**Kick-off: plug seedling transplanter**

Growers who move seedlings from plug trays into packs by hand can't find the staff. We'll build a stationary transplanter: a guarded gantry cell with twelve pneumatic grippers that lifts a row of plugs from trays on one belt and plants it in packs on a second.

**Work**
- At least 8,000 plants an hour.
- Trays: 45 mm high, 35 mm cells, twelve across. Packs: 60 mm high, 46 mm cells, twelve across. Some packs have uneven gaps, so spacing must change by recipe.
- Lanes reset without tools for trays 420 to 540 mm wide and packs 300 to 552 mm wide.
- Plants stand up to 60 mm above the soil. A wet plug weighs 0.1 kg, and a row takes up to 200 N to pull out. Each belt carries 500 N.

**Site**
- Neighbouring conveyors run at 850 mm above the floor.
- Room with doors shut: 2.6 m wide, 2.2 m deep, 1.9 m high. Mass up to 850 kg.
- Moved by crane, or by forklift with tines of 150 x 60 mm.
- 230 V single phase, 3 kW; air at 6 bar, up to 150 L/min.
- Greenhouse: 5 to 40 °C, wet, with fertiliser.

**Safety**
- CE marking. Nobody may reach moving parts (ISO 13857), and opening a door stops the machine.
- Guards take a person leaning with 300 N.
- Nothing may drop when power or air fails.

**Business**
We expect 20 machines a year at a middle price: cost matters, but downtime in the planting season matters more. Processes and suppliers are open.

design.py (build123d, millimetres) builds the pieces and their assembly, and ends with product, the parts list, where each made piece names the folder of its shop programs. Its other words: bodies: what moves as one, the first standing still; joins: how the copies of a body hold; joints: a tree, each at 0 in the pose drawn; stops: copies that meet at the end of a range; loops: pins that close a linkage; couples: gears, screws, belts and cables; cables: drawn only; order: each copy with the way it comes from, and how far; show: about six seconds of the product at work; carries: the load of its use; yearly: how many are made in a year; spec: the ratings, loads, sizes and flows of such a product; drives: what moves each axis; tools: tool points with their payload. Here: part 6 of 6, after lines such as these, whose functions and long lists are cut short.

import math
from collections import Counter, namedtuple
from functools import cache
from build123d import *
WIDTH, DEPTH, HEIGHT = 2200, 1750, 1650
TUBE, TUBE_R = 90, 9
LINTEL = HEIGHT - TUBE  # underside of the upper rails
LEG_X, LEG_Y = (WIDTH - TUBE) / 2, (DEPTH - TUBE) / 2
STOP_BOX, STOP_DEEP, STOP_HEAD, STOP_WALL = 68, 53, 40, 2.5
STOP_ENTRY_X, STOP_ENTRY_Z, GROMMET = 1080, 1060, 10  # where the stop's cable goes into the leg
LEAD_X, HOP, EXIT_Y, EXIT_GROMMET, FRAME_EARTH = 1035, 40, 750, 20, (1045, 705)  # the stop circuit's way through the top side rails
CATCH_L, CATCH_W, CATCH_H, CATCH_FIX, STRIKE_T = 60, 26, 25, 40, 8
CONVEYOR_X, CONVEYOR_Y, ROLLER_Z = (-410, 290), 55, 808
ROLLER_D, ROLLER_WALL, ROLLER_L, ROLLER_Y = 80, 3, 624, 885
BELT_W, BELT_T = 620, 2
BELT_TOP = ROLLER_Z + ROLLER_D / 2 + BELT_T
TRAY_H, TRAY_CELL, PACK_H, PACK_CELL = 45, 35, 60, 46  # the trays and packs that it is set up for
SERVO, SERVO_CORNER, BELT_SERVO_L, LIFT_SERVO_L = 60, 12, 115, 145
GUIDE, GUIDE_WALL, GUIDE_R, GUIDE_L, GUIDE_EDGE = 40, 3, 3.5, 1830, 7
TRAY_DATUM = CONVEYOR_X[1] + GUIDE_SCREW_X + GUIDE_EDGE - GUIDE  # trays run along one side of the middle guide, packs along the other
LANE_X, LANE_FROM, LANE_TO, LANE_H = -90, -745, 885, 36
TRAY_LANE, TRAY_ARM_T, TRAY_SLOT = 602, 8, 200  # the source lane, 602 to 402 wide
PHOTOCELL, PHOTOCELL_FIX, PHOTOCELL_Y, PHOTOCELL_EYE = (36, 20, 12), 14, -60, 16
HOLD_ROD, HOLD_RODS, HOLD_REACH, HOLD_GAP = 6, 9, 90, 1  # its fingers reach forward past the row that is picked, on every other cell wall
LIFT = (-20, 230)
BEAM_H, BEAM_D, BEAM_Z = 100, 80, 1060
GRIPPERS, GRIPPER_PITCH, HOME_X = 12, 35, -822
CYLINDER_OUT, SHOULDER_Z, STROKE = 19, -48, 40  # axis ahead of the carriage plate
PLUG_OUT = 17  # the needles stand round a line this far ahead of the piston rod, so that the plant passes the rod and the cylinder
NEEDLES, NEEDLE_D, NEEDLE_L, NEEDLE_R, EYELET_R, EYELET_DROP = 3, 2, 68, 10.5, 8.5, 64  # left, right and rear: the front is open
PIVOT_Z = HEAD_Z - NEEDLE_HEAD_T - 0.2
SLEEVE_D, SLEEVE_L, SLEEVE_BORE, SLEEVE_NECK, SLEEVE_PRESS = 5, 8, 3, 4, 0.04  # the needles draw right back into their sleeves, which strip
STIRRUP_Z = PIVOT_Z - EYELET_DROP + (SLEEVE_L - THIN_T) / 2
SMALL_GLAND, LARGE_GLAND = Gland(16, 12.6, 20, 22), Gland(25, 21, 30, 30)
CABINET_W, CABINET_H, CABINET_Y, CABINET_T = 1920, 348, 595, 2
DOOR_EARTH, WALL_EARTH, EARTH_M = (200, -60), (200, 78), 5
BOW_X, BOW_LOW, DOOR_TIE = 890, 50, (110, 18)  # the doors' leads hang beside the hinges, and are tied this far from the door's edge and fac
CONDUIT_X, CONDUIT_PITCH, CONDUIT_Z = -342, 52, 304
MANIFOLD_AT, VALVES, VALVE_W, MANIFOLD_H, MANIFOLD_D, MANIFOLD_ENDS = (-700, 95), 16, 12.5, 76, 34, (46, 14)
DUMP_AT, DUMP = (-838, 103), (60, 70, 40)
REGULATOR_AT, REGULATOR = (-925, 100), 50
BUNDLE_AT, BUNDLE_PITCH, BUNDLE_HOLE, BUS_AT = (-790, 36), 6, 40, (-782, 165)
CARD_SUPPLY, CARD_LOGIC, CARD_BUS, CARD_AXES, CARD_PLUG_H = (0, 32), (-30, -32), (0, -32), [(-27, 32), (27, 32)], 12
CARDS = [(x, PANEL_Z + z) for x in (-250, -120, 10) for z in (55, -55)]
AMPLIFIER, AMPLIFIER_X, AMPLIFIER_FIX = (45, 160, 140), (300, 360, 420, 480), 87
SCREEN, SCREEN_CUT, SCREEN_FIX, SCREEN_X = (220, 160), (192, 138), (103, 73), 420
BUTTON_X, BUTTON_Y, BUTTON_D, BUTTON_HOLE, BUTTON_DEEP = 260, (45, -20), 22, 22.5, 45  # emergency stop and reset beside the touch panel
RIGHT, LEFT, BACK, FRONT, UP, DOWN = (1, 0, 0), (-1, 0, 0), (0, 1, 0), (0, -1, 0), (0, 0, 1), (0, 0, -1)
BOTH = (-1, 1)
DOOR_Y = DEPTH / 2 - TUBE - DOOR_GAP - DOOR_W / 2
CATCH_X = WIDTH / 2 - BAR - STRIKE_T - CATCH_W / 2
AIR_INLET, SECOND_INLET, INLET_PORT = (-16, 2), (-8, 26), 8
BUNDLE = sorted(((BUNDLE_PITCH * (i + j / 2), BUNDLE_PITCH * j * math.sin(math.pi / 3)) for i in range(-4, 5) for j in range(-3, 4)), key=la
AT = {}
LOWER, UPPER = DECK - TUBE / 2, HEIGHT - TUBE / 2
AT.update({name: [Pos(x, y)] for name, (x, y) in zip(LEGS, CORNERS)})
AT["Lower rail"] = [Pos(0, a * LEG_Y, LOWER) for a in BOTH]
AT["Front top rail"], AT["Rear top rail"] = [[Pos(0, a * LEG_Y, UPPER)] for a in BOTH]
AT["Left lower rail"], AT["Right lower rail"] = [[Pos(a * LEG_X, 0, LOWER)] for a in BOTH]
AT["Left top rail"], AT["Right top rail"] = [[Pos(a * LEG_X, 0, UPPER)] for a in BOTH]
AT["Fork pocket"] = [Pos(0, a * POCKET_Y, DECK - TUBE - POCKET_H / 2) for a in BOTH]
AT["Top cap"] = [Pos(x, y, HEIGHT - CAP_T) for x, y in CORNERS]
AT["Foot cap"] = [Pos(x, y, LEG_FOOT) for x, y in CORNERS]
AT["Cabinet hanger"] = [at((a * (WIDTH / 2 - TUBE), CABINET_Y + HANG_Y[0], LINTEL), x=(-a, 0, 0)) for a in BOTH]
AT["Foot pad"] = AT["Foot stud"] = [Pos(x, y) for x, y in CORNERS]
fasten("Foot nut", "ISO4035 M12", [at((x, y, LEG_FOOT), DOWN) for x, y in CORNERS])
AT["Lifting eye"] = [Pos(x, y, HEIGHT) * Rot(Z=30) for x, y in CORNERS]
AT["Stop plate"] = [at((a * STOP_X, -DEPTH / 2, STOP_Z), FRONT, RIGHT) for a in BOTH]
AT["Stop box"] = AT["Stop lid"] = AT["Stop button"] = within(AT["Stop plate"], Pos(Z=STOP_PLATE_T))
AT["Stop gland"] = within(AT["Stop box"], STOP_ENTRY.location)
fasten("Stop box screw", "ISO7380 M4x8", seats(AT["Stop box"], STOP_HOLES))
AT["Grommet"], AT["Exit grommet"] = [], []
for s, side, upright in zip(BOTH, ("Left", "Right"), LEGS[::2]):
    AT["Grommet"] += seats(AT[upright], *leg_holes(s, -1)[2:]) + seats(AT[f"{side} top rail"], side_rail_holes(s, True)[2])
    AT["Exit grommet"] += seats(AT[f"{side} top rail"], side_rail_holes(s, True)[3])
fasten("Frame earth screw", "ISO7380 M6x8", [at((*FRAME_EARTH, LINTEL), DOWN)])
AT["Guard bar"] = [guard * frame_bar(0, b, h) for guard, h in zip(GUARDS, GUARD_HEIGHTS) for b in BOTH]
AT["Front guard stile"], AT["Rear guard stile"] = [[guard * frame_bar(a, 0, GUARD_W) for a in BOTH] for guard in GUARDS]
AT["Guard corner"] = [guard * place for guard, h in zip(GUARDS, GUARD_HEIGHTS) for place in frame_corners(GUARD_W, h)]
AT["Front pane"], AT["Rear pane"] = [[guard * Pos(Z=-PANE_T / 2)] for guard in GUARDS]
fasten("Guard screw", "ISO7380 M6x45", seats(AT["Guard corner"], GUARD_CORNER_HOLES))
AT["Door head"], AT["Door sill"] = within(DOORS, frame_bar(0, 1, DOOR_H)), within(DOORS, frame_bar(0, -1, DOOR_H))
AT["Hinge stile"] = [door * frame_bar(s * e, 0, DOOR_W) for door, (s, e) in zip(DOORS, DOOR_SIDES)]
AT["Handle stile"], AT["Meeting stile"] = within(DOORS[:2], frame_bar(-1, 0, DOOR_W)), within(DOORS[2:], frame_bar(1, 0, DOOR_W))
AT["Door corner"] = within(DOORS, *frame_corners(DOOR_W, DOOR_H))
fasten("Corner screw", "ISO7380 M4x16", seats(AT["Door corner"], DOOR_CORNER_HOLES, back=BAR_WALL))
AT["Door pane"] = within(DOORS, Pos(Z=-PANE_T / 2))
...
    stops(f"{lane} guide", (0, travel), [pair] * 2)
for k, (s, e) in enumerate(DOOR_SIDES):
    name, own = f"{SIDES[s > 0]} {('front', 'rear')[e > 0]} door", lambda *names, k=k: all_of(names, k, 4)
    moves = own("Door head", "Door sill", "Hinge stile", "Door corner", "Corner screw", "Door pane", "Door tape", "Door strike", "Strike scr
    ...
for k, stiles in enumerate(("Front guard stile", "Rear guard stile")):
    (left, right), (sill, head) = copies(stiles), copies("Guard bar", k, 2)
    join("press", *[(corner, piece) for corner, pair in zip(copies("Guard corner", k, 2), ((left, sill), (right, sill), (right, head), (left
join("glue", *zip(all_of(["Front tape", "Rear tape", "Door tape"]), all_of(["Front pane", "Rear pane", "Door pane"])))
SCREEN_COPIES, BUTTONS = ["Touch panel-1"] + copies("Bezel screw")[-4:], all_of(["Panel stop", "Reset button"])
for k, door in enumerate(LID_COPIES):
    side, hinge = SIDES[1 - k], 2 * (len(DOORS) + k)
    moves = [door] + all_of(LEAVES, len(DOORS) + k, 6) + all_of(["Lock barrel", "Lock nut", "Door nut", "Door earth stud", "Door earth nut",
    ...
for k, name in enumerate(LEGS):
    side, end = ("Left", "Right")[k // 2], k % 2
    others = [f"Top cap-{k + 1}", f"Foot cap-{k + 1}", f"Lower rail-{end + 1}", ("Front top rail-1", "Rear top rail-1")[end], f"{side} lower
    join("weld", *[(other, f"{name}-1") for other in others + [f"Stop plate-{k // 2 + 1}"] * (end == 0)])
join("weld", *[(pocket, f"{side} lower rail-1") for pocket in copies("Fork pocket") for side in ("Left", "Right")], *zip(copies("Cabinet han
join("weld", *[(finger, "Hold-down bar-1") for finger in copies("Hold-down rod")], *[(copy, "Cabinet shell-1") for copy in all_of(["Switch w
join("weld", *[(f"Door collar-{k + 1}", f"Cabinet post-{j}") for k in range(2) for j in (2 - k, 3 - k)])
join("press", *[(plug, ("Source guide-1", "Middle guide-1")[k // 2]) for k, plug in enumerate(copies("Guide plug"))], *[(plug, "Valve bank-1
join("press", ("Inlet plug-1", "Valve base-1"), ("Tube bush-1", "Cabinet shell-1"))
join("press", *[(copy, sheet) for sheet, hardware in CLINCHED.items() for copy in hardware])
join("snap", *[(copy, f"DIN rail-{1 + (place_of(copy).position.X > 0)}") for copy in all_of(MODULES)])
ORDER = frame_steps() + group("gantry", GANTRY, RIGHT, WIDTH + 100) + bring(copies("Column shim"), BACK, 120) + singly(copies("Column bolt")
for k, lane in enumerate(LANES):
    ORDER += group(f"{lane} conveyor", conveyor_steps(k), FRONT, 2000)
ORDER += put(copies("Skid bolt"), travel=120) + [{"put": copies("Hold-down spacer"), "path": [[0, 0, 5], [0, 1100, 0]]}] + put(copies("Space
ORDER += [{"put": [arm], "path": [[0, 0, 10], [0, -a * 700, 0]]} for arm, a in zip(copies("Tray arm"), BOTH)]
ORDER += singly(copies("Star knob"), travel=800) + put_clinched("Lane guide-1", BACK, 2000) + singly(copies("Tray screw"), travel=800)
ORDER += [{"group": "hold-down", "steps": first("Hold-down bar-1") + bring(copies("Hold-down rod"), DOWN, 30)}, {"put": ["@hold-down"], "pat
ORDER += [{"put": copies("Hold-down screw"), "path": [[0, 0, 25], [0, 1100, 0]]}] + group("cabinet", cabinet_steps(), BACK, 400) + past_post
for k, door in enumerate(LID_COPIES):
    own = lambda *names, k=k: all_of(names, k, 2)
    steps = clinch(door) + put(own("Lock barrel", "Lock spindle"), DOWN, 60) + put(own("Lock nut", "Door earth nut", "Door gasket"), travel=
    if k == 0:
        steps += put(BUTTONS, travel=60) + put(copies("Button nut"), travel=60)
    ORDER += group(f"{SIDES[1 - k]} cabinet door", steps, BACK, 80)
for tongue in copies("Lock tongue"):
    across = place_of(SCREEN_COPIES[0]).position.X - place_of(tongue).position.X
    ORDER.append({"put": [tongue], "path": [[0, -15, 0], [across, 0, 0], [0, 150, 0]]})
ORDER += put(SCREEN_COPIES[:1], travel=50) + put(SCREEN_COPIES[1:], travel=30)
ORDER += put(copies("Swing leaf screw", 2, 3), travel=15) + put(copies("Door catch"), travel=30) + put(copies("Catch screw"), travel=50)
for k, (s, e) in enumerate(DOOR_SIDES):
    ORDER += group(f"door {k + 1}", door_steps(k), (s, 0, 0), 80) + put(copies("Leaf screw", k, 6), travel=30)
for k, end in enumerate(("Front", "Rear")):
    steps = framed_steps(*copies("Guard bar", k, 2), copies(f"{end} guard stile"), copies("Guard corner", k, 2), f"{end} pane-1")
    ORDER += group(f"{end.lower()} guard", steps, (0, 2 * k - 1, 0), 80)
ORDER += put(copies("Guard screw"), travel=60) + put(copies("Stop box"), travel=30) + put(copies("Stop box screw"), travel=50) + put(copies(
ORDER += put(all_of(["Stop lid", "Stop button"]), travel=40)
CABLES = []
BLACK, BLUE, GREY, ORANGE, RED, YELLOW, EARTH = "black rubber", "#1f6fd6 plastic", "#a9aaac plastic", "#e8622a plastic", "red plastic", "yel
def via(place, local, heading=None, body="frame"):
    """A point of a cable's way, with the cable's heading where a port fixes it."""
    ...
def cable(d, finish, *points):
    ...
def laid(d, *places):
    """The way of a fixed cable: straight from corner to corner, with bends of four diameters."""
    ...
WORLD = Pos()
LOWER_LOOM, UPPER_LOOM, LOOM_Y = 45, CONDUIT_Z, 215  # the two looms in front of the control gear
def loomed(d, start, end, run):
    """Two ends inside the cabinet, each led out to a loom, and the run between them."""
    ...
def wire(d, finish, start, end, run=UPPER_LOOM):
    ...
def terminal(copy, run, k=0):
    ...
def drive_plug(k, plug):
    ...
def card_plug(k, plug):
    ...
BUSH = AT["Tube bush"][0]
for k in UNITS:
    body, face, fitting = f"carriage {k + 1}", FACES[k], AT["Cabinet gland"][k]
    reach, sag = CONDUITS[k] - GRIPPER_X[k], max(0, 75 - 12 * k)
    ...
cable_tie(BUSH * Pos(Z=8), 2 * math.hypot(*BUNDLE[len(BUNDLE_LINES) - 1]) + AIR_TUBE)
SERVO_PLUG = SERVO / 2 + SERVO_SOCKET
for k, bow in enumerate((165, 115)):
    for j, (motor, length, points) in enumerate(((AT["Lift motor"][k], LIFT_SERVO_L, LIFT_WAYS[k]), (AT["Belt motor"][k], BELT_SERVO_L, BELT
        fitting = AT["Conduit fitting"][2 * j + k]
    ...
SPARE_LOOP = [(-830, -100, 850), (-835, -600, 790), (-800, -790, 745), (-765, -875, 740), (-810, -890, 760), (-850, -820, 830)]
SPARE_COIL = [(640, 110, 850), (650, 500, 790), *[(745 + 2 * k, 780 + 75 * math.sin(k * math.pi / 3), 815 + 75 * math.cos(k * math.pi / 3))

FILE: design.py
for k, points in enumerate((SPARE_LOOP, SPARE_COIL)):
    cable(5, BLACK, via(AT["Photocell"][k], (PHOTOCELL[0] / 2 * (2 * k - 1), 0, 8), (2 * k - 1, 0, 0)), *[via(WORLD, p) for p in points],
          via(AT["Belt motor"][k], (SERVO_PLUG - 6, 0, BELT_SERVO_L - 38 + 13 * (2 * k - 1)), (0, 0, 1 - 2 * k)))


# Stop circuit, through the frame's tubes
def through_gland(x, lane, end):
    """From outside an end wall, in one lane of its gland, across the cabinet and down to a terminal."""
    y, z = EXIT_Y + lane[0], CABINET.position.Z + CONDUIT_Z - lane[1]
    return [(x, y, z), (end[0][0], y, z), (end[0][0], y, end[0][2]), *end]


def stop_lead(d, side, lane, number, *start):
    """From a switch along a top side rail, out of its rear grommet and into the cabinet."""
    x = side * (LEAD_X + lane[1])
    cable(d, BLACK, *laid(d, *start, (x, EXIT_Y + lane[0], UPPER), *through_gland(x, lane, terminal("Safety relay-1", UPPER_LOOM, number))))


GLAND_LANES = [(-2.6, -2.3), (2.3, -2.6), (-2.4, 2.6), (2.3, 2.3)]


for k, s in enumerate(BOTH):
    mouth = point(AT["Stop gland"][k], (0, 0, -STOP_WALL))
    hop = [(s * LEAD_X, y, z) for y, z in ((-LEG_Y, LINTEL - HOP), (HOP + TUBE / 2 - LEG_Y, LINTEL - HOP), (HOP + TUBE / 2 - LEG_Y, UPPER))]
    stop_lead(5, s, GLAND_LANES[0], k, mouth, (mouth[0], mouth[1], STOP_ENTRY_Z + 90), (s * STOP_ENTRY_X, mouth[1] - 4, STOP_ENTRY_Z), (s * STOP_ENTRY_X, -LEG_Y, STOP_ENTRY_Z), *hop)
    for e, lane in zip(BOTH, GLAND_LANES[1:]):
        x, y = s * CATCH_X, e * (DOOR_Y + CATCH_L)
        stop_lead(4, s, lane, 2 + k, (x, y - e * CATCH_L / 2, LINTEL - 20), (x, y, LINTEL - 20), (x, y, UPPER))

# Air supply and the manifold's bus
DUMP_PLACE, REGULATOR_PLACE, BASE_PLACE, BUS_GLAND = AT["Dump valve"][0], AT["Filter regulator"][0], AT["Valve base"][0], AT["Cabinet gland"][-1]
cable(8, BLUE, via(REGULATOR_PLACE, (REGULATOR / 2, 0, REGULATOR / 2), RIGHT), via(DUMP_PLACE, (-DUMP[0] / 2, REGULATOR_AT[1] - DUMP_AT[1], REGULATOR / 2), RIGHT))
cable(8, BLUE, via(DUMP_PLACE, (8, 0, DUMP[2] + 10), UP), via(DUMP_PLACE, (65, 8, 100), RIGHT), via(BASE_PLACE, (*AIR_INLET, MANIFOLD_D + 6), DOWN))
cable(7, ORANGE, *laid(7, *loomed(7, terminal("Bus module-1", UPPER_LOOM), [point(BUS_GLAND, (0, 0, SMALL_GLAND.length))], UPPER_LOOM)),
      via(CABINET, (BUS_AT[0] + 35, -62, BUS_AT[1] + 25), (0.8, 0, 0.6)), via(CABINET, (BUS_AT[0] + 60, -32, BUS_AT[1] + 30), (0, 0.8, -0.6)), via(BASE_PLACE, (-22, MANIFOLD_H / 2, 18), FRONT))
for slot, start, end in ((-2, via(DUMP_PLACE, (0, -DUMP[1] / 2, 30), FRONT), ("Safety relay-1", LOWER_LOOM)), (-1, via(DUMP_PLACE, (-12, -DUMP[1] / 2, 30), FRONT), ("Controller-1", LOWER_LOOM, 2))):
    cable(3, BLACK, start, via(BUSH, (-25, -5, 42)), *laid(3, *loomed(3, [point(BUSH, (*BUNDLE[2 * GRIPPERS + 4 + slot], 10))], terminal(*end), UPPER_LOOM)))


# Inside the cabinet
def wall_pin(name, y, deep):
    """A wire's way out of the back of something in the switch wall."""
    return [point(AT[name][0], (0, y, -deep)), point(AT[name][0], (0, y, -deep - 15))]


CONTROL_STUD, PLATE_STUD, WALL_STUD = [point(place, (0, 0, 12)) for place in AT["Earth stud"]]
EARTH_BAR, FRAME_LUG = terminal("Terminal block-1", LOWER_LOOM, 1)[0], point(AT["Frame earth screw"][0], (0, 0, 3.3))
wire(3.5, EARTH, wall_pin("Mains inlet", -7, 20), [PLATE_STUD], CABINET_H / 2)
wire(3.5, EARTH, [PLATE_STUD], terminal("Terminal block-1", LOWER_LOOM), CABINET_H / 4)
wire(3.5, EARTH, [CONTROL_STUD], terminal("Terminal block-1", LOWER_LOOM), CABINET_H / 4)
cable(3.5, EARTH, *laid(3.5, EARTH_BAR, (EARTH_BAR[0], WALL_STUD[1], EARTH_BAR[2]), (EARTH_BAR[0], *WALL_STUD[1:]), WALL_STUD))
cable(4, EARTH, *laid(4, FRAME_LUG, (*FRAME_EARTH, LINTEL - HOP), *through_gland(WIDTH / 2 - TUBE, GLAND_LANES[3], terminal("Terminal block-1", UPPER_LOOM))))
for copy, k in (("Mains filter-1", 4), ("Motor supply-1", 6), ("Logic supply-1", 1)):
    wire(3.5, EARTH, terminal("Terminal block-1", LOWER_LOOM), terminal(copy, LOWER_LOOM, k), LOWER_LOOM)
for k in range(len(AMPLIFIER_X)):
    wire(3.5, EARTH, terminal("Terminal block-1", LOWER_LOOM), drive_plug(k, 3), LOWER_LOOM)
for k, colour in enumerate(("brown plastic", BLUE)):
    wire(3.5, colour, wall_pin("Mains inlet", 7 * k, 20), wall_pin("Main switch", -5 - 7 * k, 55), CABINET_H / 4)
    wire(3.5, colour, wall_pin("Main switch", 5 + 7 * k, 55), terminal("Main breaker-1", LOWER_LOOM, k), LOWER_LOOM)
for run, pairs in (  # two-core leads, from terminal to terminal
        (LOWER_LOOM, [
            (("Breaker-1",), ("Logic supply-1",)), (("Controller-1", 7), ("Bus module-1",)),
            (("Breaker-2",), ("Contactor-2", 4)), (("Breaker-3",), ("Contactor-2", 3)), (("Contactor-1", 3), ("Motor supply-1", 7)),  # switched mains
            (("Safety relay-1", 1), ("Controller-1", 6)), (("Safety relay-1", 2), ("Bus module-1", 4)),  # the relay's state; the valves' supply
            (("Safety relay-1", 4), ("Contactor-1",)), (("Contactor-1", 1), ("Contactor-2",))]),  # feedback through both mirror contacts
        (UPPER_LOOM, [
            (("Main breaker-1",), ("Mains filter-1", 4)), *[(("Mains filter-1", k), (f"Breaker-{k + 1}",)) for k in range(3)],
            *[(("Contactor-2", pole), ("Contactor-1", pole)) for pole in (3, 4)],  # both switched circuits
            (("Safety relay-1", 4), ("Contactor-1",)), (("Safety relay-1", 4), ("Contactor-2",)),  # coils
            *[(("Logic fuse block-1",), load) for load in (("Controller-1",), ("Bus module-1", 1), ("Safety relay-1", 4))]])):
    for ends in pairs:
        wire(6, GREY, *[terminal(copy, run, *k) for copy, *k in ends], run)

for k, pole in enumerate((4, 4, 4, 3)):  # to each servo drive: mains, bus, 24 V for control and brake, both channels of safe torque off
    wire(6, GREY, terminal("Contactor-1", LOWER_LOOM, pole), drive_plug(k, 3), LOWER_LOOM)
    wire(5, GREY, drive_plug(k - 1, 0) if k else terminal("Bus module-1", UPPER_LOOM, 3), drive_plug(k, 0))
    wire(4, RED, drive_plug(k - 1, 1) if k else terminal("Logic fuse block-1", UPPER_LOOM, 1), drive_plug(k, 1))
    wire(4, YELLOW, drive_plug(k - 1, 1) if k else terminal("Safety relay-1", UPPER_LOOM, 3), drive_plug(k, 1))
for k, colour in enumerate((RED, BLACK)):
    wire(5, colour, terminal("Motor supply-1", LOWER_LOOM, k), terminal("Fuse block-1", LOWER_LOOM, k), LOWER_LOOM)
for k in range(len(CARDS)):
    wire(6, RED, terminal("Fuse block-1", UPPER_LOOM, k), card_plug(k, CARD_SUPPLY))
    wire(4, RED, card_plug(k - 1, CARD_LOGIC) if k else terminal("Logic fuse block-1", UPPER_LOOM, 1), card_plug(k, CARD_LOGIC))
    wire(4, GREY, card_plug(k - 1, CARD_BUS) if k else terminal("Bus module-1", UPPER_LOOM, 2), card_plug(k, CARD_BUS))
wire(3, BLACK, terminal("Logic fuse block-1", UPPER_LOOM, 1), wall_pin("Filter fan", 0, 45))


def to_door(d, finish, start, k, height, *end):
    """A lead that hangs from the upper loom's end in a slack bow, which pays out as the door opens, and rises to its tie on the door."""
    hand, body, (tie, deep) = 1 - 2 * k, f"{SIDES[1 - k]} cabinet door", DOOR_TIE
    fall = loomed(d, start, [point(CABINET, (hand * BOW_X, LOOM_Y, BOW_LOW))], UPPER_LOOM)[:-1]
    rise = [point(LIDS[k], (-hand * x, y, deep)) for x, y in ((tie, BOW_LOW - CABINET_H / 2), (tie, height), (tie + 5 * d, height))]
    points = laid(d, *fall, *rise)
    cable(d, finish, *points[:-3], *[(body, spot, heading) for _, spot, heading in points[-3:]], *[via(*port, body) for port in end])


to_door(5, GREY, terminal("Bus module-1", LOWER_LOOM, 2), 0, 0, (AT["Touch panel"][0], (1 - SCREEN_CUT[0] / 2, 0, -18), RIGHT))
for button, height, number in zip(BUTTONS, BUTTON_Y, (3, 4)):
    to_door(4, YELLOW, terminal("Safety relay-1", LOWER_LOOM, number), 0, height, (place_of(button), (0, 0, -BUTTON_DEEP), UP))
for k, earth in enumerate(AT["Door earth stud"]):
    to_door(3.5, EARTH, terminal("Terminal block-1", LOWER_LOOM, 1), k, DOOR_EARTH[1], (earth, (0, 0, 9), (2 * k - 1, 0, 0)))
wire(6, RED, terminal("Fuse block-1", UPPER_LOOM, len(CARDS)), terminal("Shunt regulator-1", UPPER_LOOM))
wire(6, RED, terminal("Logic supply-1", UPPER_LOOM, 3), terminal("Logic fuse block-1", LOWER_LOOM))

SLEEVE_END = BEAM_Z + STIRRUP_Z - SLEEVE_L
PICK_DEPTH, PLANT_DEPTH, CLEAR = round(BELT_TOP + TRAY_H + HOLD_GAP - SLEEVE_END), round(BELT_TOP + PACK_H + HOLD_GAP - SLEEVE_END), 160
LANE_PLAY, PACK_DATUM = 2, TRAY_DATUM + GUIDE
BELT_TURN = math.degrees(2 / (ROLLER_D + BELT_T))  # of the roller, for each mm of belt
GUIDES = {"source guide": TRAY_LANE - GRIPPERS * TRAY_CELL - LANE_PLAY, "receiving guide": PACK_DATUM + GRIPPERS * PACK_CELL + LANE_PLAY - CONVEYOR_X[1] - LANE_X}


def each(kind, values):
    return {f"{kind} {k + 1}": value for k, value in zip(UNITS, values)}


AT_TRAY = each("carriage", [TRAY_DATUM - (GRIPPERS - k - 0.5) * TRAY_CELL - x for k, x in enumerate(GRIPPER_X)])
AT_POTS = each("carriage", [PACK_DATUM + (k + 0.5) * PACK_CELL - x for k, x in enumerate(GRIPPER_X)])
SHOW = [{"move": move, "seconds": seconds} for move, seconds in (
    ({"lift": CLEAR, **GUIDES}, 0.5), (AT_TRAY, 0.5), ({"lift": PICK_DEPTH}, 0.5), ({"source belt": TRAY_CELL * BELT_TURN}, 0.4), (each("head", [STROKE] * GRIPPERS), 0.3),
    ({"lift": LIFT[1] - 10}, 0.6), ({**AT_POTS, "receiving belt": -3 * PACK_CELL * BELT_TURN}, 0.9), ({"lift": PLANT_DEPTH}, 0.6), (each("head", [0] * GRIPPERS), 0.3),
    ({"receiving belt": -4 * PACK_CELL * BELT_TURN}, 0.3), ({"lift": CLEAR}, 0.4), (each("carriage", [0] * GRIPPERS), 1), ({"lift": 0}, 0.4))]

product = {
    "name": "Plug seedling transplanter with twelve grippers", "yearly": 20, "pieces": PIECES, "bodies": BODIES, "joins": JOINS, "joints": JOINTS, "stops": STOPS, "loops": LOOPS, "couples": COUPLES,
    "drives": DRIVES, "tools": [{"on": f"Needle head-{k + 1}", "at": point(UPRIGHTS[k], (0, -PLUG_OUT, PIVOT_Z - NEEDLE_L)), "payload_kg": 0.1} for k in UNITS],
    "cables": CABLES, "order": ORDER, "show": SHOW,
    "carries": [{"on": [bed], "newtons": 500} for bed in copies("Conveyor bed")] + [{"on": copies("Hold-down rod"), "newtons": 200, "way": UP}],  # wet trays and pots; the plugs' pull
    "spec": {"grams": 740000, "volts": 230, "watts": 3000}}
